**Background**

A car maker needs a fuel pump module for a new petrol car. It hangs in the tank through the one hole in the tank's top, feeds the engine, reports the fuel level and vents vapour to the canister. There is one feed line and no return. The module can't be serviced during the car's life.

**Goals**

- Deliver 100 L/h of filtered petrol at 400 kPa from 12 V; hold 150 kPa at rest.
- Keep 0.5 L round the pump in corners, at full engine draw. Start from dry with 10 mm of fuel on the tank floor.
- Read 250 ohms at empty and 40 ohms at full, over at least 140 mm of fuel height.
- Vent 50 L/min during filling at no more than 1 kPa. Shut the vent when fuel stands 20 to 40 mm below the rim's top, and when the car lies on its side or roof. Reopen against 10 kPa.
- Report vapour pressure for the car's leak test.

**Constraints**

- 100,000 a year, at a manufactured cost of no more than 40 euros.
- Dry mass up to 1.2 kg.
- Tank opening 130 mm. The tank's lock ring takes a rim of 150 mm, 3.5 mm thick, with a 38 mm wide locating tab reaching 85 mm from the axis. The tank's groove takes a 140 x 5.3 mm seal.
- The tank floor lies 207 mm below the rim's top and moves by 10 mm either way. The module must stay pressed on it with 25 to 80 N.
- Inside, the tank is free to 160 mm from the opening's axis. Above the rim there is 40 mm.
- Line ends to SAE J2044: 3/8 inch for feed, 5/8 inch for vapour. Each takes 100 N sideways at its tip.
- Petrol with ethanol, -40 to 70 °C. The filter and its housing must be earthed against static charge.

---

**A floor that moves, and a valve that is too long**

The tank floor can be 197 to 217 mm below the rim. A module of fixed length would either jam or hang clear, so a bucket with the pump slides on the flange and springs hold it down. I allow 40 mm of stroke, of which the nominal tank uses 25.

The vent valve settles the layout. Its float needs height, and its housing ends 87.5 mm below the rim's top. In the shallowest tank that is 109.5 mm above the floor, while the filter cap on the bucket reaches 126 mm. Over the bucket, the valve would collide. I therefore set the flange's axis 62 mm to one side of the bucket's, and the valve comes down beside it with about 15 mm between them. The price is a fitting movement: float and arm first, then the bucket, then a shift sideways under the tank top.

Two 6 mm stainless rods, 40.7 mm apart, join the halves. One round rod would let the bucket turn. Each runs in a guide 70 mm long, with a spring of 1 mm wire, 10.5 mm outside, 17 active coils and 95 mm free length. Its rate is Gd⁴/8D³n = 70,000/(8 x 857 x 17) = 0.6 N/mm. Fitted with 12 mm of preload, the pair gives 2 x 0.6 x (12 + 25) = 44 N in the nominal tank, 32 N in the deepest and 56 N in the shallowest. Clips under the guides stop the rods outward; two ribs on the bucket's floor stop them inward, with 43 mm of spring length left.

The rods stand near the bucket's edge, so the springs' resultant falls on the line between two of its feet. The guides have to keep the bucket level. That stays open: a trial must show it flat on the floor over the whole stroke, or the rods must move inward.

**One pump, three streams**

With no return line, the regulator belongs in the tank. I choose a bought 38 mm turbine pump rated 130 L/h at 400 kPa. Its fuel goes through a moulded channel into the filter case, inward through the paper and out by the cap. Regulator and jet pump are plugged in below the element and take filtered fuel too.

The jet pump keeps the bucket full. A holding valve in its feed opens at 200 kPa, so that the line cannot drain through the jet at rest. That leaves 200 kPa for the nozzle: √(2 x 200,000/740) = 23 m/s. Through a 0.6 mm orifice with a coefficient of 0.8 this is 19 L/h, leaving 111 L/h for the engine. A 0.8 mm orifice would take 34 L/h and miss the 100. Momentum alone could move about 160 L/h through the 4.5 mm throat; losses will take some of that, so the refill rate needs a test.

Fuel enters through a rubber disc valve in the bucket's floor. The floor is 2 mm thick on 2.5 mm feet, and about 3 mm of petrol above it lifts the dry disc: some 8 mm in the tank. It reaches the bucket only over the lower edge of the jet's throat, 4.5 + 7 - 2.25 = 9.25 mm up, and the disc holds back some 2 mm: that takes about 11 mm. Below the holder's deck the bucket has 9,900 mm² x 91.5 mm = 0.9 L, less about 0.27 L of pump, filter and jet, so it keeps about 0.6 L.

**A vent that can open again**

At 50 L/min the narrowest part of the vapour path, 10.9 mm, sees 9 m/s. A 6 mm path would see 29 m/s, and one velocity head alone would cost about 1.1 kPa. The seat is 13 mm.

The float is an air bell of about 0.21 N, closure included. A soft spring under it gives 0.16 N open and 0.10 N shut: less than the weight, so it opens upright, but enough to close it on its side. Overturned, weight and spring both close it.

The net 0.11 N could pull a plain disc off a 13 mm seat against only 0.11/133 mm² = 0.8 kPa. So the disc has a 2.5 mm pilot hole, closed by the float's ball nose. The sinking float opens that first, good for some 20 kPa, and once the tank has bled down to about 2 kPa, peels the disc off by one edge.

**Level by resistance**

The gauge wants resistance, so a wiper on a bought thick-film card serves it directly. The float sits 128.5 mm from the pivot and sweeps 80 degrees, which lifts it 163 mm. A 100 mm arm would give at most 2 x 100 x sin 40° = 129 mm. At empty the float clears the tank floor by 5.5 mm.

In the shallowest tank the vent shuts about 10 mm before the arm's full stop. A card spread over the whole sweep would read some 10 ohms high there. This one therefore goes from 250 to 40 ohms between 1 and 74 degrees and holds 40 ohms from there to the stop. At 74 degrees the float is 12 mm below its highest point, and the card covers 149 mm of lift.

**Materials and making**

Acetal stands petrol and makes good snaps and welds. A bucket of 0.8 mm steel would add about 190 g and bring the module to 1.24 kg, over the limit. The 40 euros also decide the holder: one moulding contains the rod guides, pump sleeve, filter case and regulator claws, where separate pieces would each need a tool and a joint. Holder, cap, jet pump, feed stem and flange are a conductive grade. A link earths the holder to the pump's return, and the rod springs earth the flange and the stem through the holder. In a flange of plain acetal the stem would be earthed only if the car's line did it; if not, it could spark.

At 100,000 a year, one cavity at 45 s runs 1,250 hours, so injection moulds pay. They ask for 0.6 degrees of draft, walls mostly about 2 mm, and slides at ports and catches. Line ends get one-piece steel over their sealing lengths, since a seam there could leak. The cap and the feed stem are held by shear welds with 0.15 mm a side to melt over 1.5 mm. At 400 kPa the filter cap lifts with about 740 N; the round part of its weld, less the channel's mouth, (π x 46.4 - 8.2) x 1.5 = 206 mm², carries 3.6 MPa.

The nozzle is turned brass, the terminals and contact are stamped, the arm is bent wire and the seals are moulded FKM. Pump, filter, regulator, holding valve, resistor card, pressure sensor, hose, plugs and O-rings are bought.

**Putting it together**

The floor valve goes into the bucket and the jet pump is welded over it; the sender slides onto the front rail. The cap, with the filter on it, is welded into the holder, then pump, isolator, retainer, strainer and regulator go in from below. The flange receives its feed stem, connector, sensor, vent valve, rods and springs. The rods pass through the guides and get their clips, and the bucket snaps on. Plug, hose and tie follow. The tank seal travels on top of the flange and goes under the rim in the car.

**Check against the brief**

The model that follows still lacks the changes named below; they must be made before the module is released.

- Delivery: 111 L/h by calculation at the pump's rating, but before the filter's pressure drop; to be tested. Rest pressure: 200 kPa by the valve's rating, to be tested.
- Reserve: room for about 0.6 L; refill at full draw: to be tested. Start from dry: missed, about 11 mm against 10. The throat must lie lower, or a second floor valve open straight into the bucket.
- Level: met by calculation, 149 mm; 250 to 40 ohms by the card's rating. In the shallowest tank the card reaches 40 ohms 12 - 10 = 2 mm before the vent shuts. Deeper tanks read full early, by about 12 mm of fuel in the nominal tank and 22 mm in the deepest. The test of the vent's shutting height must confirm the 10 mm.
- Vent flow, shutting at about 31 mm below the rim, shutting when tipped, reopening at 10 kPa: all calculated, to be tested.
- Vapour pressure: not shown until the bought sensor's range is matched to the leak test; its maker must supply a stem with two thin snap tongues.
- Mass: met, 1.05 kg. Cost: not costed, which must be done before release; the combined holder, snaps and welds serve it.
- Opening: the skirt is 127 mm and the bucket needs about 128 mm at the arm's knee. Met by size, but the sideways movement, with the hose pressed inward, must be tried in a tank.
- Rim 150 x 3.5, tab 38 wide to 85, seal 140 x 5.3, line ends 9.49 and 15.82 mm: met. Floor force: 32 to 56 N before friction and the hose's pull, which have to be measured.
- Room: met, 136 mm from the axis at the float's widest swing and 34 mm above the rim.
- Side load: missed at the feed end. The vapour port sees about 21 MPa at its root, and its strength has to be checked in the flange's conductive grade. The feed tube sees about 41 MPa, but its welded spigot would see 63 MPa if the collar gave no support. Acetal yields at about 65 MPa at 20 °C but some 40 MPa at 70 °C, so warm the feed tube has no margin, and a break would spray petrol outside the tank. The stem needs a steel liner from its tip through the spigot; liner and elbow joint have to be worked out for 70 °C in the conductive grade, which is weaker than plain acetal, and that may ask for a wider elbow. To be tested, warm as well.
- Volume: met, one cavity for each moulding keeps up. Ethanol blends and -40 to 70 °C: to be tested. Ordinary FKM stiffens near -20 °C, so the seals need a low-temperature grade.
- Earthing: met for holder and cap. The element's path has yet to be measured. Jet pump and nozzle touch the holder only through an O-ring and need a link. The stem is earthed through flange, rod springs and holder; the resistance from the stem to the pump's return has to be measured.

Other weak spots: the filter is welded in for life, so its capacity must be proven, as must the life of pump, wiper and cap weld. The level float is nitrile foam, which may take up fuel and needs a soak test. The round arm is held by lips of only 0.5 mm, whose grip must be proven. The regulator's claws hang from a case floor that bulges under pressure; a rib stiffens it, but creep in warm petrol needs a long test. The cable tie hangs on the wires alone and needs an anchor.

design.py (build123d, millimetres) builds the pieces and their assembly, and ends with product, the parts list, where each made piece names the folder of its shop programs. Its other words: bodies: what moves as one, the first standing still; joins: how the copies of a body hold; joints: a tree, each at 0 in the pose drawn; holds_by: the pair that keeps a setting, or hand, or load; stops: copies that meet at the end of a range; springs: their two ends; cables: drawn only; order: each copy with the way it comes from, and how far; show: about six seconds of the product at work; slack: loose by nature, but captive; bends: pressed aside as the other moves; part_of: the larger machine; in_place: wound, tied or threaded where it sits; yearly: how many are made in a year; spec: the ratings, loads, sizes and flows of such a product. Part 1 of 2:

FILE: design.py
"""In-tank petrol pump module with vent valve, pressure sensor and level sender."""
from math import cos, radians, sin, sqrt, tan

from build123d import *


DRAFT, WALL, PLAY = 0.6, 2, 0.2
CUT, KEEP = Mode.SUBTRACT, Mode.INTERSECT

# Bucket; heights are from the tank floor
BUCKET_D, BUCKET_H, FOOT_H = 122, 114, 2.5
FEET = [(x, y) for x in (-33, 33) for y in (-42, 42)]
SIDE_FEET = [(-48, 0), (48, 0)]
FLOOR = FOOT_H + WALL
RECESS_W, RECESS_Y = 56, -45.4
RAIL_W, RAIL_Y, RAIL_TOP, RAIL_STEP = 48.6, -57.3, 104, 78
WINDOW_Y, WINDOW_W, WINDOW_Z, WINDOW_H, SLOT_ANGLES = 25, 6, 108, 4, (13, 35)
BARB = 0.7
TONGUE_T, SLOT_END = 1.4, WINDOW_Z - 5
SHEAR, WELD_DEPTH, FLASH = 0.15, 1.5, 0.6  # shear welds: what melts on each side, over what depth, and the size of the flash trap

# Holder, filter and pump
DECK_Z, RIM_TOP = 96, 117
FILTER_AT, OUTLET_TURN = Vector(29, 5), 20
CASE_BORE, CASE_BOTTOM, CASE_FLOOR, CASE_TOP = 46.4, 43, 46, 112
CAP_D, KNOB_D, KNOB_TOP, OUTLET_Z, OUTLET_D, OUTLET_BORE, OUTLET_L = 53, 14, 126, 121.5, 8, 5, 63
CHANNEL_W, LIP_H, LIP_T = 8.2, 3, 1.6
ELEMENT_D, ELEMENT_BORE, ELEMENT_Z, ELEMENT_TOP, ELEMENT_CORD = 41, 16, CASE_FLOOR + 4, CASE_TOP - 5, 2.5
PUMP_D, PUMP_L, PUMP_REACH, PUMP_OUTLET, PUMP_INLET = 38, 70, 51.5, 13, -7
PUMP_SOCKET_AT, PUMP_SOCKET_W, PUMP_SOCKET_T, PUMP_SOCKET_H, PUMP_TABS, PUMP_PLUG_H = Vector(-3, 11.5), 15, 7, 8, (-3.3, 3.3), 16
SLEEVE_BORE, SLEEVE_END, RETAINER_Z, RETAINER_H, RETAINER_WINDOW, INLET_ROOM = 41.4, 12, 15, 6, 10, 30
PIPS, PIP_D, PIP_SQUEEZE = 6, 3, 1
GLAND_D, GROOVE_D, GROOVE_W, CORD, SOCKET_D, SOCKET_END = 10.2, 7, 2.8, 2, 15, 33  # for O-rings 7 x 2
REGULATOR_AT, REGULATOR_D, REGULATOR_Z, CRIMP_Z, CLAW_W, CLAW_HOOK = FILTER_AT + (0, -12), 26, 12, 22, 12, 1.9
JET_FEED_AT, JET_TURN, JET_FEED, JET_Z, JET_L, JET_D = FILTER_AT + (0, 12), 150, -14, 7, 21, 22
NOZZLE_D, NOZZLE_L, NOZZLE_BORE, NOZZLE_DEPTH, NOZZLE_CONE, NOZZLE_TIP, ORIFICE, NOZZLE_X = 4.08, 10, 2, 8.6, 3, 1.6, 0.6, -6
JET_NECK, JET_RING_H, POPPET_HOLE, POPPET_H = 7.4, 2.2, 3.5, 1.6
POPPET_LIFT = JET_Z - JET_NECK / 2 - POPPET_H
VALVE_D, VALVE_L, VALVE_TOP = 4.5, 7, CASE_BOTTOM + 1.2
STACKS = [(53.5, 62, 9), (55.3, 30, 6.5)]  # radius, angle, diameter
EARTH_AT, EARTH_Z = Vector(-15, 20), 106
JET = Pos(JET_FEED_AT) * Rot(0, 0, JET_TURN) * Pos(-JET_FEED, 0)
PUMP_Z, RISER = DECK_Z - PUMP_L, PUMP_REACH - PUMP_OUTLET
FILTER = Pos(FILTER_AT) * Rot(0, 0, OUTLET_TURN)
PUMP = FILTER * Pos(-PUMP_REACH, 0)
PUMP_SOCKET = Pos(PUMP_SOCKET_AT) * Pos(0, 0, DECK_Z)

# Guide rods
ROD_D, ROD_L, ROD_GRIP, ROD_CHAMFER, TRAVEL, FITTED = 6, 180, 22, 0.5, 40, 25  # FITTED: the stroke in a tank of nominal height
ROD_R, ROD_TURNS = 50, [Rot(0, 0, angle) for angle in (178, 130)]
RODS = [(turn * Pos(ROD_R, 0)).position for turn in ROD_TURNS]
GUIDE_D, GUIDE_TOP, GUIDE_END = 11, 121, 51
CLIP_GROOVE, CLIP_T = 5, 0.7  # DIN 6799
SPRING_D, SPRING_WIRE = 10.5, 1

# Flange; heights are from the top of its rim
FLANGE = Location((-52, 34, 232), (0, 0, -13))
RIM_D, RIM_T, DOME_D, DOME_H, SKIRT_D, SKIRT_END, SKIN = 150, 3.5, 119, 8, 127, -15.5, 2.5
TAB_W, TAB_R, TAB_TURN = 38, 85, 8
SEAL_BORE, SEAL_CORD = 140, 5.3
VENT_AT, TOWER_D, TOWER_H, PORT_Z = Vector(-36, 9), 29.5, 33.5, 24
VAPOUR_END, VAPOUR_BORE, VAPOUR_L = (15.82, 19.18, 2.54, 26.12), 12.4, 77  # SAE J2044, 5/8 inch
FEED_END, FEED_BORE, FEED_L = (9.49, 12.94, 1.7, 21.12), 6, 32.12  # SAE J2044, 3/8 inch
FEED_AT, FEED_Z, ELBOW_D, ELBOW_L, SPIGOT_D, SPIGOT_L = Vector(-10, 37.5), 22, 14.5, 9, 9, 4
HOSE_GRIP, HOSE_BARB, BARB_PITCH = 16.5, 0.6, 4  # fir trees for nylon tube
NIPPLE_D, NIPPLE_ROOT = 9.5, SKIRT_END - 1.5
NIPPLE_END = NIPPLE_ROOT - HOSE_GRIP
ROD_SOCKET_END = -28
LEG_R, LEG_END, LEG_WINDOW_Z, LEG_WINDOW_W, LEG_WINDOW_H, CATCH_W = 24, -74.5, -63.5, 8, 9, 7
CONNECTOR = Location((-6, -14, DOME_H), (0, 0, -30))
SENSOR = Location((37.5, -2.5, DOME_H), (0, 0, -17))
WELL_DEPTH, PLUG_D, PLUG_STEP, PLUG_FLAT, PLUG_FLAT_Z, LEDGE_TOP, PLUG_CATCH_W = 12.5, 26, 3, 11.8, -7, -7.5, 6
POCKET_W, POCKET_H, POCKET_TOP, POCKET_MOUTH, PIN_SEAL_T = 22, 4.4, 3, -0.5, 2.5
LATCH_Y, LATCH_Z, LATCH_W, LATCH_H = 3.7, -20.5, 4, 3
DISC_D, BOSS_D, WING_W, SENSOR_LIFT, SENSOR_PEG = 33, 25, 40, 2.5, (0, -11)
SENSOR_BARB, SENSOR_TONGUE_W, SENSOR_TONGUE_T, SENSOR_TONGUE_Z = 0.55, 3, 0.9, -5.2
SHROUD_W, SHROUD_H, SHROUD_Z, MOUTH_Y, SHROUD_BACK = 36, 12.5, 9.5, -25, -7
PIN_PITCH, PIN_W, PIN_T, PIN_TIP, PIN_TAIL, PIN_BEND = 6, 1.5, 0.8, -18, -11, 1
PINS = [(k - 1.5) * PIN_PITCH for k in range(4)]
ROD_SOCKETS = [(FLANGE.inverse() * Pos(rod.X, rod.Y, FLANGE.position.Z)).position for rod in RODS]
SPRING_L = FLANGE.position.Z + ROD_SOCKET_END - GUIDE_TOP
ROD_Z = GUIDE_TOP + SPRING_L + ROD_GRIP - ROD_L
GROOVE_TOP = GUIDE_END - ROD_Z

# Vent valve; heights as for the flange
VENT_D, VENT_TOP, VENT_BOTTOM = 46, -5, -87.5
SEAT_Z, SEAT_BORE, VENT_LIFT, VENT_FLOAT_D, VENT_ROOF = -12, 13, 6, 36, -24
CLOSURE_T, BUTTON_D, PILOT_D, PILOT_LIFT, PEEL, NOSE_R = 1.2, 5, 2.5, 1.5, 0.8, 2
CARRIER_D, CARRIER_T, HANGER_X, HANGER_D, BLEED_Z, BLEED_W, BLEED_H = 21, 1.6, 12.5, 2.6, -44, 8, 5
VENT_FLOOR, CARRIER_TOP = VENT_BOTTOM + WALL, SEAT_Z - VENT_LIFT - CLOSURE_T
VENT_SPRING_D, VENT_SPRING_WIRE, VENT_SPRING_L = 6.5, 0.4, VENT_ROOF - WALL - VENT_FLOOR
VENT = FLANGE * Pos(VENT_AT)

# Level sender; it lies with its pivot along z, which points to the front from the face of the card
PIVOT_Z, CARD_Y = 111.5, -50.7
SENDER = Location((0, CARD_Y, PIVOT_Z), (90, 0, 0))
SENDER_W, SENDER_TOP, SENDER_FRONT, SENDER_BACK, TONGUE_L = 54, 6, 6.2, -5, 18
EMPTY, SWEEP, HUB_R, PADDLE_L, PADDLE_Z = 30, 80, 3, 15.5, 1.8
CARD_W, CARD_TOP, CARD_BOTTOM, CARD_T, CARD_PEGS, PEG_D = 37, -2.9, -19.5, 1, [(-16, -5.5), (16, -5.5)], 1.6
CARD_PADS = [(-16, -17), (16, -17)]
TRACKS, CONTACT_T, CONTACT_ROOT, CONTACT_HEEL, CONTACT_PEGS, CONTACT_PEG = (9.5, 13.5), 0.07, 4.3, 6.5, [(5.3, -10.5), (5.3, -13.5)], 1.2
FINGER_W, FINGER_ROOT, FINGER_TIP, FINGER_RISE, FINGER_BEND = 3, 0.2, 2.3, 16, 0.3
RIVET_D, RIVET_H, RIVET_SHANK, RIVET_DOME = 2, 0.5, 1, 4
FINGER_L = (PADDLE_Z - CONTACT_T - RIVET_H) / sin(radians(FINGER_RISE))
RIVET_X = CONTACT_ROOT - FINGER_ROOT - FINGER_L * cos(radians(FINGER_RISE)) - FINGER_TIP / 2
CONTACT_CORNER = [(CONTACT_HEEL - 1.2, FINGER_W / 2 - TRACKS[0]), (CONTACT_HEEL, -TRACKS[0] - 1)]  # cut off, so that the wiper alone meets the stop
ARM_D, ARM_BEND, ARM_Z, ARM_CRANK = 2.3, 3.5, 11.5, 27.5
ARM_KNEE, FLOAT_AT = Vector(-21.5, -96.5, ARM_Z), Vector(-82.5, -98.5, 16.5)
FLOAT_W, FLOAT_H, FLOAT_L, WASHER_T = 30, 15, 46, 0.3
ARM_PATH = [Vector(0, 0, SENDER_BACK + 0.5), Vector(0, 0, ARM_Z), Vector(0, -ARM_CRANK, ARM_Z).rotate(Axis.Z, EMPTY), ARM_KNEE, FLOAT_AT + (0, 0, ARM_BEND - 0.4), FLOAT_AT - (0, 0, FLOAT_L + 4)]
WIPER = SENDER * Rot(0, 0, EMPTY)

# Feed hose
HOSE_D, HOSE_WALL, CUFF_L, CUFF_UNDER = 12.5, 1.1, 21, 0.5  # CUFF_UNDER: how much narrower than its fir tree's root a cuff is sold
LOWER_CUFF = FILTER * Location((HOSE_GRIP - OUTLET_L, 0, OUTLET_Z), (0, -90, 0))
UPPER_CUFF = FLANGE * Location(FEED_AT + (0, 0, NIPPLE_ROOT), (180, 0, 0))
TIE = Location((-40, 14, 169), (0, -45, 0))


def lean(height):
    """How far a drafted face moves in over a height."""
    return abs(height) * tan(radians(DRAFT))


def outline(*corners):
    """A flat face through corners (x, y), or (x, y, radius) where they are rounded."""
    face = Face(Wire.make_polygon([c[:2] for c in corners]))
    for x, y, radius in (c for c in corners if len(c) == 3):
        face = face.fillet_2d(radius, [face.vertices().sort_by_distance((x, y, 0))[0]])
    return face if face.normal_at().Z > 0 else -face


def both_sides(*corners):
    """The corners of a right half, followed by their mirror image."""
    return [*corners, *((-c[0], *c[1:]) for c in reversed(corners) if c[0])]


class Turned(BasePartObject):
    """A profile of corners (radius, z), revolved about z."""

    def __init__(self, *corners, mode=Mode.ADD):
        super().__init__(Solid.revolve(Plane.XZ * outline(*corners), 360, Axis.Z), mode=mode)


class Post(Turned):
    """A boss or core pin of diameter d at its root, drafted toward its tip."""

    def __init__(self, d, root, tip, edge=0, mode=Mode.ADD):
        rim = (d / 2 - lean(tip - root), tip)
        super().__init__((0, root), (d / 2, root), (*rim, edge) if edge else rim, (0, tip), mode=mode)


class Drafted(BasePartObject):
    """A flat face extruded from its root, drafted toward its tip."""

    def __init__(self, face, root, tip, mode=Mode.ADD):
        prism = Solid.extrude(face.moved(Location((0, 0, root))), (0, 0, tip - root))
        sides = prism.faces().sort_by(Axis.Z)[1:-1]
        super().__init__(prism.draft(sides, Plane((0, 0, root), z_dir=(0, 0, tip - root)), DRAFT), mode=mode)


class Rib(Drafted):
    """A drafted block from x0 to x1 and y0 to y1 at its root."""

    def __init__(self, x0, x1, y0, y1, root, tip, edge=0, mode=Mode.ADD):
        corners = [(x0, y0), (x1, y0), (x1, y1), (x0, y1)]
        super().__init__(outline(*((*c, edge) if edge else c for c in corners)), root, tip, mode)


class Slab(BasePartObject):
    """A square block between two values each of x, y and z."""

    def __init__(self, x0, x1, y0, y1, z0, z1, mode=Mode.ADD):
        corner = Plane((min(x0, x1), min(y0, y1), min(z0, z1)))
        super().__init__(Solid.make_box(abs(x1 - x0), abs(y1 - y0), abs(z1 - z0), corner), mode=mode)


class Tube(Turned):
    """A plain tube, or a rod where the bore is 0."""

    def __init__(self, d, bore, z0, z1, mode=Mode.ADD):
        super().__init__((bore / 2, z0), (d / 2, z0), (d / 2, z1), (bore / 2, z1), mode=mode)


class Gland(Turned):
    """A bore for an O-ring, cut from its mouth to its end, with a lead-in."""

    def __init__(self, d, mouth, end):
        lead = mouth + (1.5 if end > mouth else -1.5)
        super().__init__((0, mouth), (d / 2 + 0.5, mouth), (d / 2, lead), (d / 2, end), (0, end), mode=CUT)


class Stake(Turned):
    """A peg through a sheet of thickness t below z = 0: with its head as staked, or plain as moulded."""

    def __init__(self, d, t, staked):
        r, head, high = d / 2, d * 0.8, d * 0.35
        end = [(r, -t), (head, -t), (head, -t - high), (0, -t - high)] if staked else [(r, -t - high * (head / r) ** 2), (0, -t - high * (head / r) ** 2)]
        super().__init__((0, 0), (r, 0), *end)


def barbed(d, tip, way):
    """The corners of three hose barbs on a tube of diameter d that ends at tip; the last one is the lead-in."""
    r = d / 2
    return [*((x, tip - way * n * BARB_PITCH) for n in (3, 2, 1) for x in (r, r + HOSE_BARB)), (r - 0.4, tip)]


def quick_connect(d, bead, width, nose, root, length):
    """The profile of a line end: plain tube, bead, sealing length and lead-in; nose runs from the tip to the back of the bead."""
    r, at = d / 2, length - nose
    return [(0, root), (r, root), (r, at), (bead / 2, at, 0.5), (bead / 2, at + width, 0.7), (r, at + width), (r, length - 2, 3), (r - 0.8, length), (0, length)]


def grooved_stem(root, groove, tip):
    """The corners of a bought unit's stem, with a groove for its O-ring."""
    r, half = (GLAND_D - PLAY) / 2, GROOVE_W / 2 * (1 if tip > root else -1)
    return [(r, root), (r, groove - half), (GROOVE_D / 2, groove - half), (GROOVE_D / 2, groove + half), (r, groove + half), (r, tip)]


VAPOUR_AXIS = Plane(VENT_AT + (0, 0, PORT_Z), z_dir=(-1, 0, 0))
FEED_AXIS = Plane(FEED_AT + (0, 0, FEED_Z), z_dir=(0, 1, 0))
OUTLET_AXIS = Plane((0, 0, OUTLET_Z), z_dir=(-1, 0, 0))
JET_AXIS = Plane((0, 0, JET_Z), z_dir=(1, 0, 0))


def vent_legs():
    """Two curved legs, each with two ribs and a window for a catch."""
    root = DOME_H - 1
    with BuildPart() as legs:
        Post(2 * (LEG_R + 1.7 + lean(root - LEG_END)), root, LEG_END)
        with Locations((-4, 0), (4, 0)):
            Rib(-1, 1, -LEG_R - 3.6, LEG_R + 3.6, root, -42)
        Post(2 * LEG_R, LEG_END, root, mode=CUT)
        with BuildSketch(Plane.XZ):
            add(outline(*both_sides((7.7, LEG_END, 3), (11.5, -30), (12, root))))
            with Locations((0, LEG_WINDOW_Z + LEG_WINDOW_H / 2)):
                Rectangle(LEG_WINDOW_W, LEG_WINDOW_H, mode=CUT)
        extrude(amount=VENT_D, both=True, mode=KEEP)
    return legs.part

def make_flange():
    under = DOME_H - SKIN
    with BuildPart() as flange:
        Post(RIM_D, -RIM_T, 0, edge=1)
        with Locations(Rot(0, 0, TAB_TURN)):  # the tab that sets the module's heading in the tank
            Rib(RIM_D / 2 - 8, TAB_R, -TAB_W / 2, TAB_W / 2, -RIM_T, 0, edge=4)
            with Locations((TAB_R - 4.5, 4.5 - TAB_W / 2)):
                Tube(3, 0, -RIM_T, 0, mode=CUT)
        Post(DOME_D, 0, DOME_H, edge=2.5)
        Post(SKIRT_D, -RIM_T, SKIRT_END, edge=1)
        Post(SKIRT_D - 2 * SKIN, SKIRT_END, -RIM_T, mode=CUT)
        Post(DOME_D - 2 * SKIN, -RIM_T, under, edge=1, mode=CUT)
        with BuildPart():  # ribs that tie the rod sockets and the feed elbow to the skirt
            with Locations(*ROD_SOCKETS):
                Rib(0, RIM_D / 2, -0.9, 0.9, under, SKIRT_END + 1)
            with Locations(Plane(ROD_SOCKETS[0], x_dir=ROD_SOCKETS[1] - ROD_SOCKETS[0])):
                Rib(-RIM_D, RIM_D, -0.9, 0.9, under, SKIRT_END + 1)
            Rib(FEED_AT.X - 0.9, FEED_AT.X + 0.9, 2, RIM_D / 2, under, SKIRT_END + 1)
            dome, skirt = (DOME_D - SKIN) / 2, (SKIRT_D - SKIN) / 2
            Turned((0, under), (dome, under), (dome, -1), (skirt, -1), (skirt, SKIRT_END), (0, SKIRT_END), mode=KEEP)
        with Locations(VENT_AT):  # vapour tower
            Post(TOWER_D, DOME_H, TOWER_H, edge=2)
            add(vent_legs())
            Post(TOWER_D - 2 * SKIN, under, TOWER_H - SKIN, mode=CUT)
            Post(SEAT_BORE + 4.5, TOWER_H - 1, SEAT_Z, edge=0.6)  # valve seat
            Rib(-TOWER_D / 2 + 2.4, -4, -7, 7, TOWER_H - 1, PORT_Z - 7.2)  # carries the port to the seat
            Post(SEAT_BORE, SEAT_Z, TOWER_H - SKIN, mode=CUT)
        for turn, end in ((0, VENT_D / 2 - 0.8), (90, LEG_R)):  # stepped ribs that centre and stop the vent housing
            with Locations(VENT_AT), PolarLocations(0, 2, turn):
                Rib(TOWER_D / 2, end, -0.9, 0.9, under, VENT_TOP)
                Rib(TOWER_D / 2 + 2, VENT_D / 2 - WALL - PLAY, -0.75, 0.75, VENT_TOP, VENT_TOP - 4)
        with Locations(VAPOUR_AXIS):
            Turned(*quick_connect(*VAPOUR_END, TOWER_D / 2 - SKIN - 0.2, VAPOUR_L))
            Post(VAPOUR_BORE, VAPOUR_L, 0, mode=CUT)
        with Locations(FEED_AT):  # feed elbow and hose nipple
            Post(ELBOW_D + 0.4, DOME_H, FEED_Z + ELBOW_D / 2 + 0.2, edge=6.5)
            Post(2, FEED_Z + ELBOW_D / 2 + 0.3, FEED_Z + ELBOW_D / 2 - 0.2, mode=CUT)
            Post(NIPPLE_D + 2, under, NIPPLE_ROOT)
            Turned((0, NIPPLE_ROOT), (NIPPLE_D / 2, NIPPLE_ROOT), *barbed(NIPPLE_D, NIPPLE_END, -1), (0, NIPPLE_END))
        with Locations(FEED_AXIS):
            Tube(ELBOW_D - 0.5, 0, 0, ELBOW_L)
            Post(FEED_BORE, ELBOW_L, 0, mode=CUT)
            Tube(SPIGOT_D, 0, ELBOW_L - SPIGOT_L - PLAY, ELBOW_L, mode=CUT)
            Tube(SPIGOT_D + 2 * FLASH, 0, ELBOW_L - FLASH, ELBOW_L, mode=CUT)  # flash trap
        with Locations(FEED_AT):
            Post(7, NIPPLE_END, FEED_Z + 4.2, edge=2.5, mode=CUT)
        with Locations(*ROD_SOCKETS):  # they grip the rods' knurls and seat the springs
            Post(GUIDE_D + 0.6, under, ROD_SOCKET_END)
            Tube(ROD_D - 0.1, 0, ROD_SOCKET_END, ROD_SOCKET_END + ROD_GRIP, mode=CUT)
            Post(ROD_D + 0.3, ROD_SOCKET_END, ROD_SOCKET_END + 7, mode=CUT)
            Post(ROD_D - 1.5, ROD_SOCKET_END, under, mode=CUT)
        with Locations(Plane(ROD_SOCKETS[0], x_dir=CONNECTOR.position - (0, 0, DOME_H) - ROD_SOCKETS[0])):  # a web to the connector's well
            Rib(4.5, 7.5, -2, 2, under, DOME_H - WELL_DEPTH + 0.5)
        with Locations(CONNECTOR):
            Post(PLUG_D + 7, -1, -WELL_DEPTH)
            Gland(PLUG_D + GLAND_D - GROOVE_D, 0, -PLUG_STEP - GROOVE_W)
            Tube(PLUG_D + 2 * PLAY, 0, -WELL_DEPTH, 0, mode=CUT)
            with PolarLocations(0, 2):  # ledges for the connector's flats and catches
                Rib(-6.5, 6.5, PLUG_FLAT + PLAY, PLUG_D / 2 + 1, -WELL_DEPTH, LEDGE_TOP)
            with Locations((WING_W / 2 - 1, SHROUD_BACK + WALL), (1 - WING_W / 2, SHROUD_BACK + WALL)):  # a peg behind each wing keeps it from turning
                Rib(-2, 2, 0.15, 3.6, 0, 3.5, edge=0.8)
        with Locations(SENSOR):
            Post(SOCKET_D, -1, -WELL_DEPTH)
            Gland(GLAND_D, 0, -PLUG_STEP - GROOVE_W)
            Post(GLAND_D + PLAY, -WELL_DEPTH, -PLUG_STEP - GROOVE_W, mode=CUT)
            with Locations(SENSOR_PEG):
                Post(3, 0, SENSOR_LIFT + 3)  # keeps the sensor from turning
    return flange.part

def make_feed_stem():
    with BuildPart() as stem:
        Turned(*quick_connect(*FEED_END, 0, FEED_L))
        Tube(ELBOW_D + 0.5, 0, -3, 0)
        fillet(stem.edges().filter_by(GeomType.CIRCLE).filter_by_position(Axis.Z, 0, 0).sort_by(SortBy.RADIUS)[0], 2)
        Tube(SPIGOT_D - PLAY, 0, -3 - SPIGOT_L, -3)
        Tube(SPIGOT_D + 2 * SHEAR, 0, -3 - FLASH - WELD_DEPTH, -3)  # shear weld
        Post(FEED_BORE, FEED_L, -3 - SPIGOT_L, mode=CUT)
    return stem.part


def make_terminal():
    r = PIN_BEND + PIN_T / 2
    with BuildPart() as terminal:
        with BuildLine(Plane.YZ):
            FilletPolyline((PIN_TIP, SHROUD_Z), (0, SHROUD_Z), (0, PIN_TAIL), radius=r)
        with BuildSketch(Plane.XY.offset(PIN_TAIL)):
            Rectangle(PIN_W, PIN_T)
        sweep()
    return terminal.part


def stadium(w, h):
    return outline(*both_sides((w / 2, -h / 2, h / 2 - 0.5), (w / 2, h / 2, h / 2 - 0.5)))


MOUTH = Plane((0, 0, SHROUD_Z), (1, 0, 0), (0, -1, 0))


def make_connector():
    top, end, back = SHROUD_Z + SHROUD_H / 2, -WELL_DEPTH - PLAY, SHROUD_BACK + WALL
    with BuildPart() as body:
        with BuildSketch(MOUTH):
            add(stadium(SHROUD_W, SHROUD_H))
        extrude(amount=-MOUTH_Y)
        for x, front, rear, height in ((-7.5, MOUTH_Y, SHROUD_BACK - 1, 5), (7.5, MOUTH_Y, SHROUD_BACK - 1, 5), (0, MOUTH_Y + 4, MOUTH_Y + 10, 3.5)):  # guide ribs and latch nose
            with BuildPart():
                Rib(x - 1, x + 1, front, rear, top - 0.5, top + height)
                split(bisect_by=Plane((0, front + 0.5, top), z_dir=(0, 1, -1)))
        Rib(-SHROUD_W, SHROUD_W, MOUTH_Y - 1, back, 0, 2 * top, mode=KEEP)
        with BuildPart():
            Post(DISC_D, 0, WALL)
            Post(BOSS_D, WALL, POCKET_TOP + WALL, edge=1)
            split(bisect_by=Plane.XZ.offset(-SHROUD_BACK - 1), keep=Keep.BOTTOM)
        Rib(-WING_W / 2, WING_W / 2, SHROUD_BACK, back, 0, SHROUD_Z)
        Rib(-12.8, 12.8, SHROUD_BACK, 2.2, 0, SHROUD_Z + 2.4, edge=1.5)
        with BuildPart():  # the plug's wall goes on up to the shroud
            Post(PLUG_D + 3.2, SHROUD_Z - SHROUD_H / 2 + 1, 0)
            split(bisect_by=Plane.XZ.offset(-SHROUD_BACK - 1))
        with Locations(MOUTH):
            Drafted(stadium(SHROUD_W - 3, SHROUD_H - 3), -MOUTH_Y, -SHROUD_BACK, mode=CUT)
        Post(PLUG_D + 3, 0, -PLUG_STEP)
        Post(PLUG_D + 0.1, 0, end - 3.5)
        with PolarLocations(0, 2):  # two flats key it in the well
            Rib(-PLUG_D, PLUG_D, PLUG_FLAT - 0.1, PLUG_D, end - 3.5, PLUG_FLAT_Z, mode=CUT)
        with BuildPart():  # a catch on each flat, within the diameter of the O-ring's seat
            tip = PLUG_FLAT + PLAY + BARB + 0.1
            Turned((0, end), (tip, end), (tip, end - 0.6), (PLUG_FLAT - 0.5, end - 3.4), (0, end - 3.4))
            Slab(-PLUG_CATCH_W / 2, PLUG_CATCH_W / 2, -PLUG_D, PLUG_D, end - 4, 0, mode=KEEP)
        with BuildPart(mode=CUT):
            Post(PLUG_D - 2.6, end - 3.5, POCKET_MOUTH)
            Rib(-PLUG_D, PLUG_D, 1.3 - PLUG_FLAT, PLUG_FLAT - 1.3, end - 3.5, POCKET_MOUTH, mode=KEEP)
        with Locations((-PLUG_CATCH_W / 2 - 1.1, 0), (PLUG_CATCH_W / 2 + 1.1, 0)):
            Rib(-1, 1, -PLUG_D, PLUG_D, end - 3.5, PLUG_FLAT_Z, mode=CUT)
        with BuildPart(mode=CUT):  # cored out on both sides of the seal's pocket
            Post(BOSS_D - 4.6, POCKET_MOUTH, POCKET_TOP)
            Rib(-9, 9, back, 0, POCKET_TOP, SHROUD_Z - 2.2)
            Rib(-PLUG_D, PLUG_D, -LATCH_Y - 0.1, LATCH_Y + 0.3, SHROUD_Z, POCKET_MOUTH, mode=CUT)
        Drafted(stadium(POCKET_W, POCKET_H), POCKET_MOUTH, POCKET_TOP, mode=CUT)
        Rib(-LATCH_W, LATCH_W, LATCH_Y - 0.2, LATCH_Y + 1.8, POCKET_TOP, LATCH_Z - 2.5)  # a sprung tongue latches and keys the tank plug
        Slab(-LATCH_W / 2, LATCH_W / 2, 0, PLUG_D, LATCH_Z, LATCH_Z + LATCH_H, mode=CUT)
        with Locations(*[(x, 0) for x in PINS]):
            add(make_terminal(), mode=CUT)
    return body.part


def make_terminal_seal():  # as moulded: its pocket and the four blades squeeze it by a fifth
    with BuildPart() as seal:
        with BuildSketch():
            add(stadium(POCKET_W + 0.5, POCKET_H + 0.5))
            with Locations(*[(x, 0) for x in PINS]):
                Rectangle(PIN_W - PLAY, PIN_T - PLAY, mode=CUT)
        extrude(amount=-PIN_SEAL_T)
    return seal.part


def make_tank_plug():
    face, end, side = POCKET_MOUTH - PLAY, LATCH_Z - 4, LATCH_Y - 0.4
    with BuildPart() as plug:
        with BuildSketch(Plane.XY.offset(end)):
            SlotOverall(POCKET_W + PLAY, 2 * side)
        extrude(amount=face - end)
        Slab(-1, 1, -side - 2.5, 0, end, face)  # turned round, this key meets the tongue
        with BuildSketch(Plane.YZ):
            add(outline((0, LATCH_Z + 0.1), (side + 1.2, LATCH_Z + 0.1), (side + 1.2, LATCH_Z + 0.6), (side, LATCH_Z + LATCH_H - PLAY), (0, LATCH_Z + LATCH_H - PLAY)))
        extrude(amount=LATCH_W / 2 - PLAY, both=True)
        with Locations(*[(x, 0) for x in PINS]):
            Slab(-PIN_W / 2, PIN_W / 2, -PIN_T / 2, PIN_T / 2, end, face, mode=CUT)
            Tube(2.6, 0, end, PIN_TAIL + 1, mode=CUT)
    return plug.part


def make_sensor():
    end, top, axis, mouth = -WELL_DEPTH - PLAY, 14.5, 10, -41
    with BuildPart() as sensor:
        Drafted(outline(*both_sides((8, -16), (11, -12), (11, 15.5, 1.5))), SENSOR_LIFT, top - 0.8)
        Rib(-10, 10, -7, 14.5, top - 0.8, top, edge=1.5)  # cover
        Post(SOCKET_D, SENSOR_LIFT, 0)
        with Locations((1.5, 6)):
            Post(10.5, top, top + 3.5, edge=0.6)
        with Locations((-9, -10)):
            Post(4.5, axis, top + 1, edge=0.5)
        Slab(-12, -8, 2, 8, 8, top + 0.5)
        with BuildSketch(Plane((0, mouth, axis), (1, 0, 0), (0, -1, 0))):
            add(stadium(22, 14))
        extrude(amount=-22)
        Rib(-8, 8, mouth + 21, -8, SENSOR_LIFT + 2, top - 0.4)
        with BuildSketch(Plane((0, mouth, axis), (1, 0, 0), (0, -1, 0))):
            add(stadium(19, 11))
        extrude(amount=-15, mode=CUT)
        with Locations((-4, mouth, axis), (0, mouth, axis), (4, mouth, axis)):
            Slab(-0.6, 0.6, 7, 16, -0.4, 0.4)
        with Locations((0, mouth, axis)):  # key, guide ribs and latch nose
            Slab(-11.5, -9.9, 0.5, 9, 1.5, 8)
            Slab(-7, -5.4, 2, 18, 5.8, 10.5)
            Slab(5.4, 7, 4, 20, 5.8, 8.5)
        with BuildSketch(Plane((0, mouth, axis), (0, 1, 0), (1, 0, 0))):
            Polygon((4, 6.5), (12, 6.5), (12, 10), (10, 10), align=None)
        extrude(amount=1.5, both=True)
        Turned((0, 0), *grooved_stem(0, -3, end), (0, end))
        with BuildPart():  # two thin tongues carry the barbs, and the cheeks between them steady the stem
            Turned((0, end), (GLAND_D / 2 + SENSOR_BARB, end), (GLAND_D / 2 - 0.6, end - 3), (0, end - 3))
            Slab(-SENSOR_TONGUE_W / 2, SENSOR_TONGUE_W / 2, -7, 7, end - 3, end, mode=KEEP)
        Tube(GLAND_D - PLAY - 2 * SENSOR_TONGUE_T, 0, end - 3, SENSOR_TONGUE_Z, mode=CUT)
        Tube(3, 0, SENSOR_TONGUE_Z, 3, mode=CUT)
        with PolarLocations(0, 2):
            Slab(SENSOR_TONGUE_W / 2, SENSOR_TONGUE_W / 2 + 1, -7, 7, end - 3, SENSOR_TONGUE_Z, mode=CUT)
        with Locations(SENSOR_PEG):
            Tube(3.2, 0, 0, SENSOR_LIFT + 3.5, mode=CUT)
    return sensor.part


def make_vent_housing():
    with BuildPart() as housing:
        Post(VENT_D, VENT_TOP, VENT_BOTTOM, edge=1.5)
        with BuildPart():  # a catch for each leg, over a pad that centres the housing between them
            tip, pad, z = LEG_R + BARB, LEG_R - 0.3, LEG_WINDOW_Z + PLAY
            Turned((0, LEG_END), (pad - 0.1, LEG_END), (pad, z), (tip, z), (tip, z + 3), (VENT_D / 2 - 1, z + 8.5), (0, z + 8.5))
            Slab(-CATCH_W / 2, CATCH_W / 2, -VENT_D, VENT_D, VENT_BOTTOM, 0, mode=KEEP)
            Slab(-0.8, 0.8, -VENT_D, VENT_D, VENT_BOTTOM, 0, mode=CUT)
        Post(VENT_D - 2 * WALL, VENT_TOP, VENT_FLOOR, edge=0.8, mode=CUT)
        with PolarLocations(0, 6):  # guide ribs and fuel holes
            Rib(VENT_FLOAT_D / 2 + 0.25, VENT_D / 2 - 1.2, -1.3, 1.3, VENT_FLOOR, VENT_ROOF + VENT_LIFT + 1)
            with Locations((11, 0)):
                Tube(5, 0, VENT_BOTTOM, VENT_FLOOR, mode=CUT)
        Post(VENT_SPRING_D - 2, VENT_FLOOR, VENT_FLOOR + 14, edge=1)
    return housing.part


def make_vent_float(staked=True):  # an air bell
    head, sill = VENT_FLOAT_D / 2 + lean(VENT_ROOF - VENT_FLOOR), CARRIER_TOP - CARRIER_T - 0.3
    with BuildPart() as bell:
        Post(VENT_FLOAT_D, VENT_FLOOR, VENT_ROOF)
        Turned((0, VENT_ROOF - 4), (head - 1.5, VENT_ROOF - 4), (head, VENT_ROOF - 2.5), (head, VENT_ROOF, 0.8), (0, VENT_ROOF))  # this band and the foot have the same play in the drafted ribs
        Post(VENT_FLOAT_D - 3, VENT_FLOOR, VENT_ROOF - WALL, edge=1, mode=CUT)
        Slab(-VENT_D, VENT_D, -BLEED_W / 2, BLEED_W / 2, BLEED_Z - BLEED_H, BLEED_Z, mode=CUT)
        Post(VENT_SPRING_D + 5, VENT_ROOF - 1, VENT_ROOF - 42)
        Post(VENT_SPRING_D + 1.6, VENT_ROOF - 42, VENT_ROOF - WALL, mode=CUT)
        with BuildPart():  # the nose shuts the pilot hole, and the closure swivels on it
            with Locations((0, 0, VENT_ROOF)):
                Sphere(NOSE_R)
        with PolarLocations(0, 4, 45):  # they limit its tilt
            Rib(7.5, CARRIER_D / 2, -0.7, 0.7, VENT_ROOF, sill)
        for x, drop in ((HANGER_X, PILOT_LIFT), (-HANGER_X, PILOT_LIFT + PEEL)):  # the sinking float first opens the pilot hole, then peels the closure off by the shorter peg
            with Locations((x, 0)):
                Post(HANGER_D + 0.6, VENT_ROOF, sill)
            with Locations(Location((x, 0, sill), (180, 0, 0))):
                Stake(HANGER_D, CARRIER_TOP + drop - sill, staked)
    return bell.part


def make_carrier():  # it slides loosely on the float's two pegs
    with BuildPart() as carrier:
        with BuildSketch():
            Circle(CARRIER_D / 2)
            SlotCenterToCenter(2 * HANGER_X, HANGER_D + 3.6)
            Circle(BUTTON_D / 2, mode=CUT)
            with Locations((-HANGER_X, 0), (HANGER_X, 0)):
                Circle(HANGER_D / 2 + PLAY, mode=CUT)
        extrude(amount=-CARRIER_T)
    return carrier.part


def make_closure():  # buttoned through the carrier; its hollow stem is the pilot hole
    r, pilot, neck = BUTTON_D / 2, PILOT_D / 2, CARRIER_T - PLAY
    lip = VENT_ROOF + sqrt(NOSE_R ** 2 - pilot ** 2) - CARRIER_TOP
    with BuildPart() as closure:
        Turned((pilot, lip), (r - 0.3, lip), (r + 0.6, -neck - 0.7), (r + 0.6, -neck), (r, -neck), (r, 0), (10, 0), (10, CLOSURE_T, 0.5), (pilot, CLOSURE_T))
    return closure.part


def make_floor_valve():
    r = POPPET_HOLE / 2 - 0.25
    with BuildPart() as poppet:
        Turned((0, -WALL - 1.5), (r - 0.4, -WALL - 1.5), (r, -WALL - 1), (r, 0.3), (7, 0.3), (7.4, 0), (8.3, 0), (8.3, 1.1), (3, 1.2), (2.5, POPPET_H), (0, POPPET_H))
    return poppet.part


def make_coil(d, wire, length):  # the room that the coil fills as fitted
    with BuildPart() as spring:
        Tube(d, d - 2 * wire, 0, length)
    return spring.part


def make_rod_spring():
    return make_coil(SPRING_D, SPRING_WIRE, SPRING_L)


def make_vent_spring():
    return make_coil(VENT_SPRING_D, VENT_SPRING_WIRE, VENT_SPRING_L)


def make_guide_rod():
    with BuildPart() as rod:
        Tube(ROD_D, 0, 0, ROD_L)
        chamfer(rod.edges().filter_by(GeomType.CIRCLE), ROD_CHAMFER)
        Tube(ROD_D, CLIP_GROOVE, GROOVE_TOP - CLIP_T - 0.05, GROOVE_TOP, mode=CUT)
    return rod.part


def make_clip():
    with BuildPart() as clip:
        Tube(11, CLIP_GROOVE, 0, CLIP_T)
        with BuildSketch():
            Polygon((0, 2.05), (0, -2.05), (2, -2.05), (6, -3), (6, 3), (2, 2.05), align=None)
        extrude(amount=CLIP_T, dir=(0, 0, 1), mode=CUT)
    return clip.part


def recess(inset, end):
    """The flat for the sender, from the height of the rail's step up or down to end."""
    grow = inset + lean(end - RAIL_STEP)
    return Rib(-RECESS_W / 2 - grow, RECESS_W / 2 + grow, -80, RECESS_Y + grow, end, RAIL_STEP, mode=Mode.PRIVATE)


def tub(inset, bottom, edge=0, top=BUCKET_H):
    """The round room with a flat front that lies inset from the bucket's outside."""
    grow = inset + lean(BUCKET_H - RAIL_STEP) + lean(BUCKET_H)
    with BuildPart() as room:
        Post(BUCKET_D - 2 * inset + 2 * lean(top - BUCKET_H), top, bottom, edge)
        Rib(-RECESS_W / 2 - grow, RECESS_W / 2 + grow, -80, RECESS_Y + grow, 0, top, edge=inset + 1.5, mode=CUT)
    return room.part


def rim_windows(margin=0):
    """Bars along x through the four windows in the bucket's rim."""
    w, h = WINDOW_W / 2 + margin, WINDOW_H / 2
    return [Slab(-70, 70, y - w, y + w, WINDOW_Z - h, WINDOW_Z + h, mode=Mode.PRIVATE) for y in (-WINDOW_Y, WINDOW_Y)]

def make_bucket():
    half, inner = RAIL_W / 2, RAIL_W / 2 - WALL
    with BuildPart() as bucket:
        Post(BUCKET_D, BUCKET_H, FOOT_H, edge=7)
        add([recess(0, BUCKET_H), recess(0, 0)], mode=CUT)
        Rib(-half, half, RAIL_Y, RECESS_Y + 1.5, RAIL_STEP, RAIL_TOP)
        Rib(-half + 1, half - 1, RAIL_Y, RECESS_Y + 2.5, RAIL_STEP, FOOT_H)
        Rib(-inner, inner, RAIL_Y + WALL, RECESS_Y, RAIL_TOP, RAIL_STEP + WALL, mode=CUT)
        Rib(-inner + 1.5, inner - 1.5, RAIL_Y + WALL + 0.3, RECESS_Y + 0.2, FOOT_H, RAIL_STEP, mode=CUT)
        with Locations((0, -50)):
            Tube(4, 0, RAIL_STEP, RAIL_STEP + WALL, mode=CUT)  # drain
        with BuildSketch(Plane.XZ.offset(50)):
            add(outline(*both_sides((12.6, PIVOT_Z - 14, 6), (13.4, RAIL_TOP + 1))))
        extrude(amount=10, mode=CUT)
        add(tub(WALL, FLOOR, edge=5), mode=CUT)
        add(rim_windows(), mode=CUT)
        with Locations(*[Rot(0, 0, end + side * angle) for angle in SLOT_ANGLES for side in (-1, 1) for end in (0, 180)]):
            Rib(55, 65, -1.3, 1.3, BUCKET_H, SLOT_END, mode=CUT)
        with BuildPart(mode=CUT):  # the tongues between the slots are thinned from inside
            Post(BUCKET_D - 2 * TONGUE_T, BUCKET_H, SLOT_END)
            near, far = ((BUCKET_D / 2 - WALL) * sin(radians(angle)) for angle in SLOT_ANGLES)
            Rib(-70, 70, -far, far, BUCKET_H, SLOT_END, mode=KEEP)
            Rib(-70, 70, -near, near, SLOT_END, BUCKET_H, mode=CUT)
        with Locations(*FEET, *SIDE_FEET, JET_FEED_AT):  # the last stands under the jet's stem
            Post(9, FLOOR - 0.2, 0, edge=0.5)
            Post(6, 0, FOOT_H, mode=CUT)
        Post(5, FOOT_H, 0)  # middle foot
        with Locations(*ROD_TURNS):  # ribs that end the rods' travel
            Rib(ROD_R - 4, ROD_R + 4, -1.2, 1.2, FLOOR, ROD_Z - TRAVEL)
        with Locations(JET):  # the floor valve's seat, a ring that the jet pump is welded into and a cradle that keys its stem
            Rib(JET_FEED - 1, JET_FEED + 1.8, -8, 8, FLOOR, FLOOR + JET_Z + 2)
            with Locations((JET_FEED, 0)):
                Rib(-2, 2.5, -GLAND_D / 2 - 0.35, GLAND_D / 2 + 0.35, FLOOR + JET_Z + 2, FLOOR + JET_Z - JET_NECK / 2 - 0.1, mode=CUT)
            Tube(JET_D + 4, JET_D - 2 * SHEAR, FLOOR, FLOOR + JET_RING_H)
            Tube(JET_D + PLAY, 0, FLOOR + WELD_DEPTH, FLOOR + JET_RING_H, mode=CUT)
            Tube(POPPET_HOLE, 0, FOOT_H, FLOOR, mode=CUT)
            with PolarLocations(5, 6):
                Tube(3.2, 0, FOOT_H, FLOOR, mode=CUT)
    return bucket.part


def keyhole(inset, root, tip):
    """The mouth of the filter case and of the channel from the pump's riser, inset from their walls."""
    half = CHANNEL_W / 2 - inset
    with BuildPart() as room:
        Post(CASE_BORE - 2 * inset, root, tip)
        Rib(-RISER - half, 0, -half, half, root, tip, edge=half - PLAY)
    return room.part

def make_holder():
    deck, catch, r = DECK_Z + WALL, WINDOW_Z + WINDOW_H / 2 - PLAY, BUCKET_D / 2 - TONGUE_T
    case_d = CASE_BORE + 2 * WALL + 0.3
    with BuildPart() as holder:
        Post(BUCKET_D, BUCKET_H, RIM_TOP, edge=1)
        Rib(-RECESS_W / 2 - 0.5, RECESS_W / 2 + 0.5, -80, RECESS_Y + 0.5, RIM_TOP, BUCKET_H, mode=CUT)
        add(tub(WALL + PLAY, DECK_Z, edge=1))
        with BuildPart():  # four catches
            Turned((0, catch), (r + BARB, catch), (r + BARB, catch - 0.8), (r - 1.2, catch - WINDOW_H), (0, catch - WINDOW_H))
            add(Part(rim_windows(-0.3)), mode=KEEP)
        add(tub(2 * WALL + PLAY, deck, top=RIM_TOP), mode=CUT)
        with Locations(Location(RODS[1], (0, 0, -6))):  # a web from the rear guide to the filter case
            Rib(0, 52, -1.1, 1.1, deck, RIM_TOP - 1)
            Rib(49.7, 52, -6.5, 0, deck, CASE_TOP - 1)
        for radius, angle, d in STACKS:  # the bucket overflows through these
            with PolarLocations(radius, 1, angle):
                Post(d, deck, RIM_TOP - 1)
                Post(d - 3, RIM_TOP, DECK_Z, mode=CUT)
        with Locations(*RODS):  # rod guides
            Post(GUIDE_D + 0.6, deck, GUIDE_TOP)
            Post(GUIDE_D + 0.6, DECK_Z, GUIDE_END)
            r, land, middle = ROD_D / 2 + 0.15, 8, (GUIDE_TOP + GUIDE_END) / 2
            flare = r + lean(GUIDE_TOP - middle - land)
            Turned((0, GUIDE_END), (flare, GUIDE_END), (r, middle - land), (r, middle + land), (flare, GUIDE_TOP), (0, GUIDE_TOP), mode=CUT)
        with Locations(*ROD_TURNS):
            Rib(ROD_R + 4.5, BUCKET_D / 2 - 3.2, -3, 3, deck, BUCKET_H)
        with Locations(EARTH_AT):  # the earth tab's post
            Rib(-3, 3, -2, 2, deck, EARTH_Z, edge=1)
            Slab(-1.4, 1.4, -0.5, 0.5, EARTH_Z - 4, EARTH_Z, mode=CUT)
        with Locations(PUMP):  # pump sleeve with two sprung tongues
            Post(SLEEVE_BORE + 4.8, DECK_Z, SLEEVE_END)
            Post(SLEEVE_BORE, SLEEVE_END, DECK_Z, mode=CUT)
        with Locations(PUMP * PUMP_SOCKET):
            Rib(-PUMP_SOCKET_W / 2 - 0.4, PUMP_SOCKET_W / 2 + 0.4, -PUMP_SOCKET_T / 2 - 0.4, PUMP_SOCKET_T / 2 + 1.2, WALL, 0, edge=1.5, mode=CUT)
        with Locations(PUMP.position):
            Slab(-RETAINER_WINDOW / 2, RETAINER_WINDOW / 2, -25, 25, RETAINER_Z, RETAINER_Z + 3.5, mode=CUT)
            with Locations((-8.5, 0), (8.5, 0)):
                Rib(-0.9, 0.9, -25, 25, SLEEVE_END, SLEEVE_END + 14, mode=CUT)
        with Locations(FILTER):  # filter case, and the riser and channel from the pump
            Post(case_d, deck, CASE_TOP)
            Post(case_d, DECK_Z, CASE_BOTTOM, edge=3)
            Rib(-RISER, 0, -CHANNEL_W / 2 - WALL - 0.2, CHANNEL_W / 2 + WALL + 0.2, deck, CASE_TOP)
            with Locations((-RISER, 0)):
                Post(SOCKET_D, deck, CASE_TOP)
                Gland(GLAND_D, DECK_Z, CASE_TOP - 5)
                Post(CHANNEL_W - 1, CASE_TOP, CASE_TOP - 5, mode=CUT)
            Post(CASE_BORE, CASE_TOP, CASE_FLOOR, edge=1.5, mode=CUT)
            Rib(-RISER + SOCKET_D / 2, 0, 0.5 - CHANNEL_W / 2, CHANNEL_W / 2 - 0.5, CASE_TOP, deck, mode=CUT)
            add(keyhole(0, CASE_TOP, CASE_TOP - LIP_H - 0.5), mode=CUT)
            add(keyhole(-FLASH, CASE_TOP, CASE_TOP - FLASH), mode=CUT)  # flash trap
        with Locations(FILTER_AT):
            Rib(-20, 20, -1, 1, CASE_FLOOR, ELEMENT_Z)
            Rib(-22, 22, -1.2, 1.2, CASE_FLOOR - 0.5, SOCKET_END)  # it keeps the floor from bulging and spreading the claws
        with Locations(REGULATOR_AT), PolarLocations(0, 2):  # two claws hook under the regulator's crimp
            face, hook = REGULATOR_D / 2 + 0.1, CRIMP_Z - 0.1
            Rib(face, face + 3.2, -CLAW_W / 2, CLAW_W / 2, CASE_FLOOR - 0.5, hook - 5)
            barb = outline((face - CLAW_HOOK, hook), (face - CLAW_HOOK, hook - 1), (face + 0.6, hook - 5), (face + 0.6, hook))
            add(Solid.extrude(Plane.XZ.offset(CLAW_W / 2 - 0.5) * barb, (0, CLAW_W - 1, 0)))
        with Locations(REGULATOR_AT, JET_FEED_AT):
            Post(SOCKET_D, CASE_BOTTOM, SOCKET_END)
            Gland(GLAND_D, SOCKET_END, CASE_BOTTOM - 2)
            r = GROOVE_D / 2 + 0.15
            Turned((0, CASE_BOTTOM - 2), (r + 0.5, CASE_BOTTOM - 2), (r, CASE_BOTTOM - 1), (r, CASE_FLOOR), (0, CASE_FLOOR), mode=CUT)
    return holder.part


def make_filter_cap():
    r, lip, z, arm, tube = CAP_D / 2, CASE_BORE / 2 - LIP_T, CASE_TOP, RISER + SOCKET_D / 2, OUTLET_D / 2
    with BuildPart() as cap:
        Turned((0, KNOB_TOP), (KNOB_D / 2, KNOB_TOP, 0.8), (KNOB_D / 2 + 0.1, z + 8.3), (16, z + 7.6, 12), (r - 4, z + 4), (r - 0.1, z + 4, 1), (r, z), (0, z))
        Rib(-arm, 0, -SOCKET_D / 2, SOCKET_D / 2, z, z + 2.5, edge=SOCKET_D / 2 - 0.5)
        Rib(-arm + 1.3, 0, -tube - 0.3, tube + 0.3, z, OUTLET_Z)
        Rib(-arm - 0.3, -arm + 2, -tube - 0.15, tube + 0.15, OUTLET_Z, z)
        with Locations(OUTLET_AXIS):
            Turned((0, 0), (tube, 0), *barbed(OUTLET_D, OUTLET_L, 1), (0, OUTLET_L))
        add(keyhole(0.1, z, z - LIP_H))  # a lip all round leads into the case, and its root is shear welded
        add(keyhole(-SHEAR, z, z - FLASH - WELD_DEPTH))
        add(keyhole(LIP_T, z - LIP_H, z), mode=CUT)
        Turned((0, z), (lip - 0.1, z), (lip - 0.2, z + 1.6), (15.3, z + 5, 10), (0, z + 6), mode=CUT)
        Post(12.3, z + 6, z - 13, edge=0.8)  # spigot for the element
        Post(8.8, z - 13, KNOB_TOP - WALL, mode=CUT)
        Rib(-RISER - 2.2, -CASE_BORE / 2 - 0.6, -2.2, 2.2, z, z + 5.3, edge=2, mode=CUT)
        Rib(-arm + 1.3, -arm + 2.8, -2.4, 2.4, z, z + 5, mode=CUT)
        with Locations(OUTLET_AXIS):
            Post(OUTLET_BORE + 0.4, OUTLET_L, 0, mode=CUT)
        Post(3, KNOB_TOP, KNOB_TOP - 0.4, mode=CUT)
    return cap.part


def make_filter():  # open right through and sealed to the case at its foot, so that regulator and jet take filtered fuel
    with BuildPart() as element:
        Tube(CASE_BORE - 1.8, ELEMENT_BORE, ELEMENT_Z, ELEMENT_Z + 6)
        Tube(CASE_BORE, 0, ELEMENT_Z + 1.3, ELEMENT_Z + 4.7, mode=CUT)
        Tube(ELEMENT_D, ELEMENT_BORE, ELEMENT_Z, ELEMENT_TOP)
    return element.part


def make_grommet():  # part of the element
    with BuildPart() as grommet:
        Tube(ELEMENT_BORE, 11.4, ELEMENT_TOP - 5, ELEMENT_TOP)
    return grommet.part


def make_pump():
    with BuildPart() as pump:
        Turned((0, PUMP_Z), (PUMP_D / 2, PUMP_Z, 1), (PUMP_D / 2, DECK_Z, 0.5), (0, DECK_Z))
        with Locations((PUMP_OUTLET, 0)):
            Turned((2.5, DECK_Z), *grooved_stem(DECK_Z, DECK_Z + 5, DECK_Z + 10), (2.5, DECK_Z + 10))
        with Locations((PUMP_INLET, 0)):
            Tube(10, 7, PUMP_Z - 11, PUMP_Z)
        with Locations(PUMP_SOCKET):  # a shroud round the two tabs, with a nose for the plug's latch
            w, t = PUMP_SOCKET_W / 2, PUMP_SOCKET_T / 2
            Rib(-w, w, -t, t, 0, PUMP_SOCKET_H, edge=1)
            Slab(1 - w, w - 1, 1 - t, t - 1, 0, PUMP_SOCKET_H, mode=CUT)
            add(Solid.extrude(Plane.YZ.offset(-2) * outline((t - 0.5, 4.5), (t + 0.8, 4.5), (t + 0.8, 5), (t - 0.5, 7.5)), (4, 0, 0)))
            with Locations(*[(x, 0) for x in PUMP_TABS]):
                Slab(-2.4, 2.4, -0.4, 0.4, 0, PUMP_SOCKET_H - 1)
    return pump.part


def make_pump_plug():  # its latch keys it
    w, t, top = PUMP_SOCKET_W / 2 - 1.1, PUMP_SOCKET_T / 2, PUMP_PLUG_H
    with BuildPart() as plug:
        Slab(-w, w, 1.1 - t, t - 1.1, 0.1, top)
        with BuildSketch(Plane.YZ):
            add(outline((0, top), (0, top - 1.5), (t + 1, top - 1.5), (t + 1, 4.4), (t + 0.1, 4.4), (t + 0.1, 4), (t + 1.2, 2.6), (t + 2.2, 2.6), (t + 2.2, top)))
        extrude(amount=2.5, both=True)
        with Locations(*[(x, 0) for x in PUMP_TABS]):
            Slab(-2.4, 2.4, -0.4, 0.4, 0, PUMP_SOCKET_H, mode=CUT)
            Tube(3.4, 0, PUMP_SOCKET_H - 2, top, mode=CUT)
    return plug.part


def make_isolator():  # it stands on soft pips, which take up the tolerances of the pump's length
    r, bore, ledge = SLEEVE_BORE / 2 - 0.1, PUMP_D / 2 - 0.4, PUMP_Z - 1.5
    with BuildPart() as cup:
        Turned((INLET_ROOM / 2, ledge), (r, ledge, 0.8), (r, PUMP_Z + 8), (bore, PUMP_Z + 8), (bore, PUMP_Z, 0.8), (INLET_ROOM / 2, PUMP_Z))
        with PolarLocations((INLET_ROOM + PUMP_D) / 4, PIPS):
            Post(PIP_D, ledge, RETAINER_Z + RETAINER_H - PIP_SQUEEZE, edge=0.5)
    return cup.part


def make_retainer():
    r, top = SLEEVE_BORE / 2, RETAINER_Z + RETAINER_H
    with BuildPart() as ring:
        Turned((0, RETAINER_Z), (r + BARB, RETAINER_Z), (r + BARB - 0.1, RETAINER_Z + 0.8), (r - 0.4, RETAINER_Z + 3.3), (0, RETAINER_Z + 3.3))
        Slab(0.3 - RETAINER_WINDOW / 2, RETAINER_WINDOW / 2 - 0.3, -25, 25, RETAINER_Z, top, mode=KEEP)
        Post(SLEEVE_BORE - 2 * PLAY, RETAINER_Z, top, edge=0.6)
        Post(SLEEVE_BORE - 2 * PLAY - 2 * WALL, RETAINER_Z, top - WALL, mode=CUT)
        Tube(INLET_ROOM, 0, RETAINER_Z, top, mode=CUT)
    return ring.part


def make_strainer():
    with BuildPart() as strainer:
        with Locations((0, 0, FLOOR + 3.5)):
            Box(40, 42, 6)
        fillet(strainer.edges(), 2.5)
        with Locations((PUMP_INLET, 0)):
            Tube(14, 9.8, FLOOR + 6, PUMP_Z - 3)
    return strainer.part


def make_regulator():
    r, z = REGULATOR_D / 2, REGULATOR_Z
    with BuildPart() as regulator:
        Turned((2, z), (r - 2, z, 1), (r - 2, CRIMP_Z), (r, CRIMP_Z), (r, CRIMP_Z + 3, 0.5), (r - 2, CRIMP_Z + 3), (r - 2, SOCKET_END - 0.5, 1),
               *grooved_stem(SOCKET_END - 0.5, SOCKET_END + 4, SOCKET_END + 7.5), (2.5, SOCKET_END + 7.5), (2.5, z + 14), (0, z + 14), (0, z + 8), (2, z + 8))
    return regulator.part
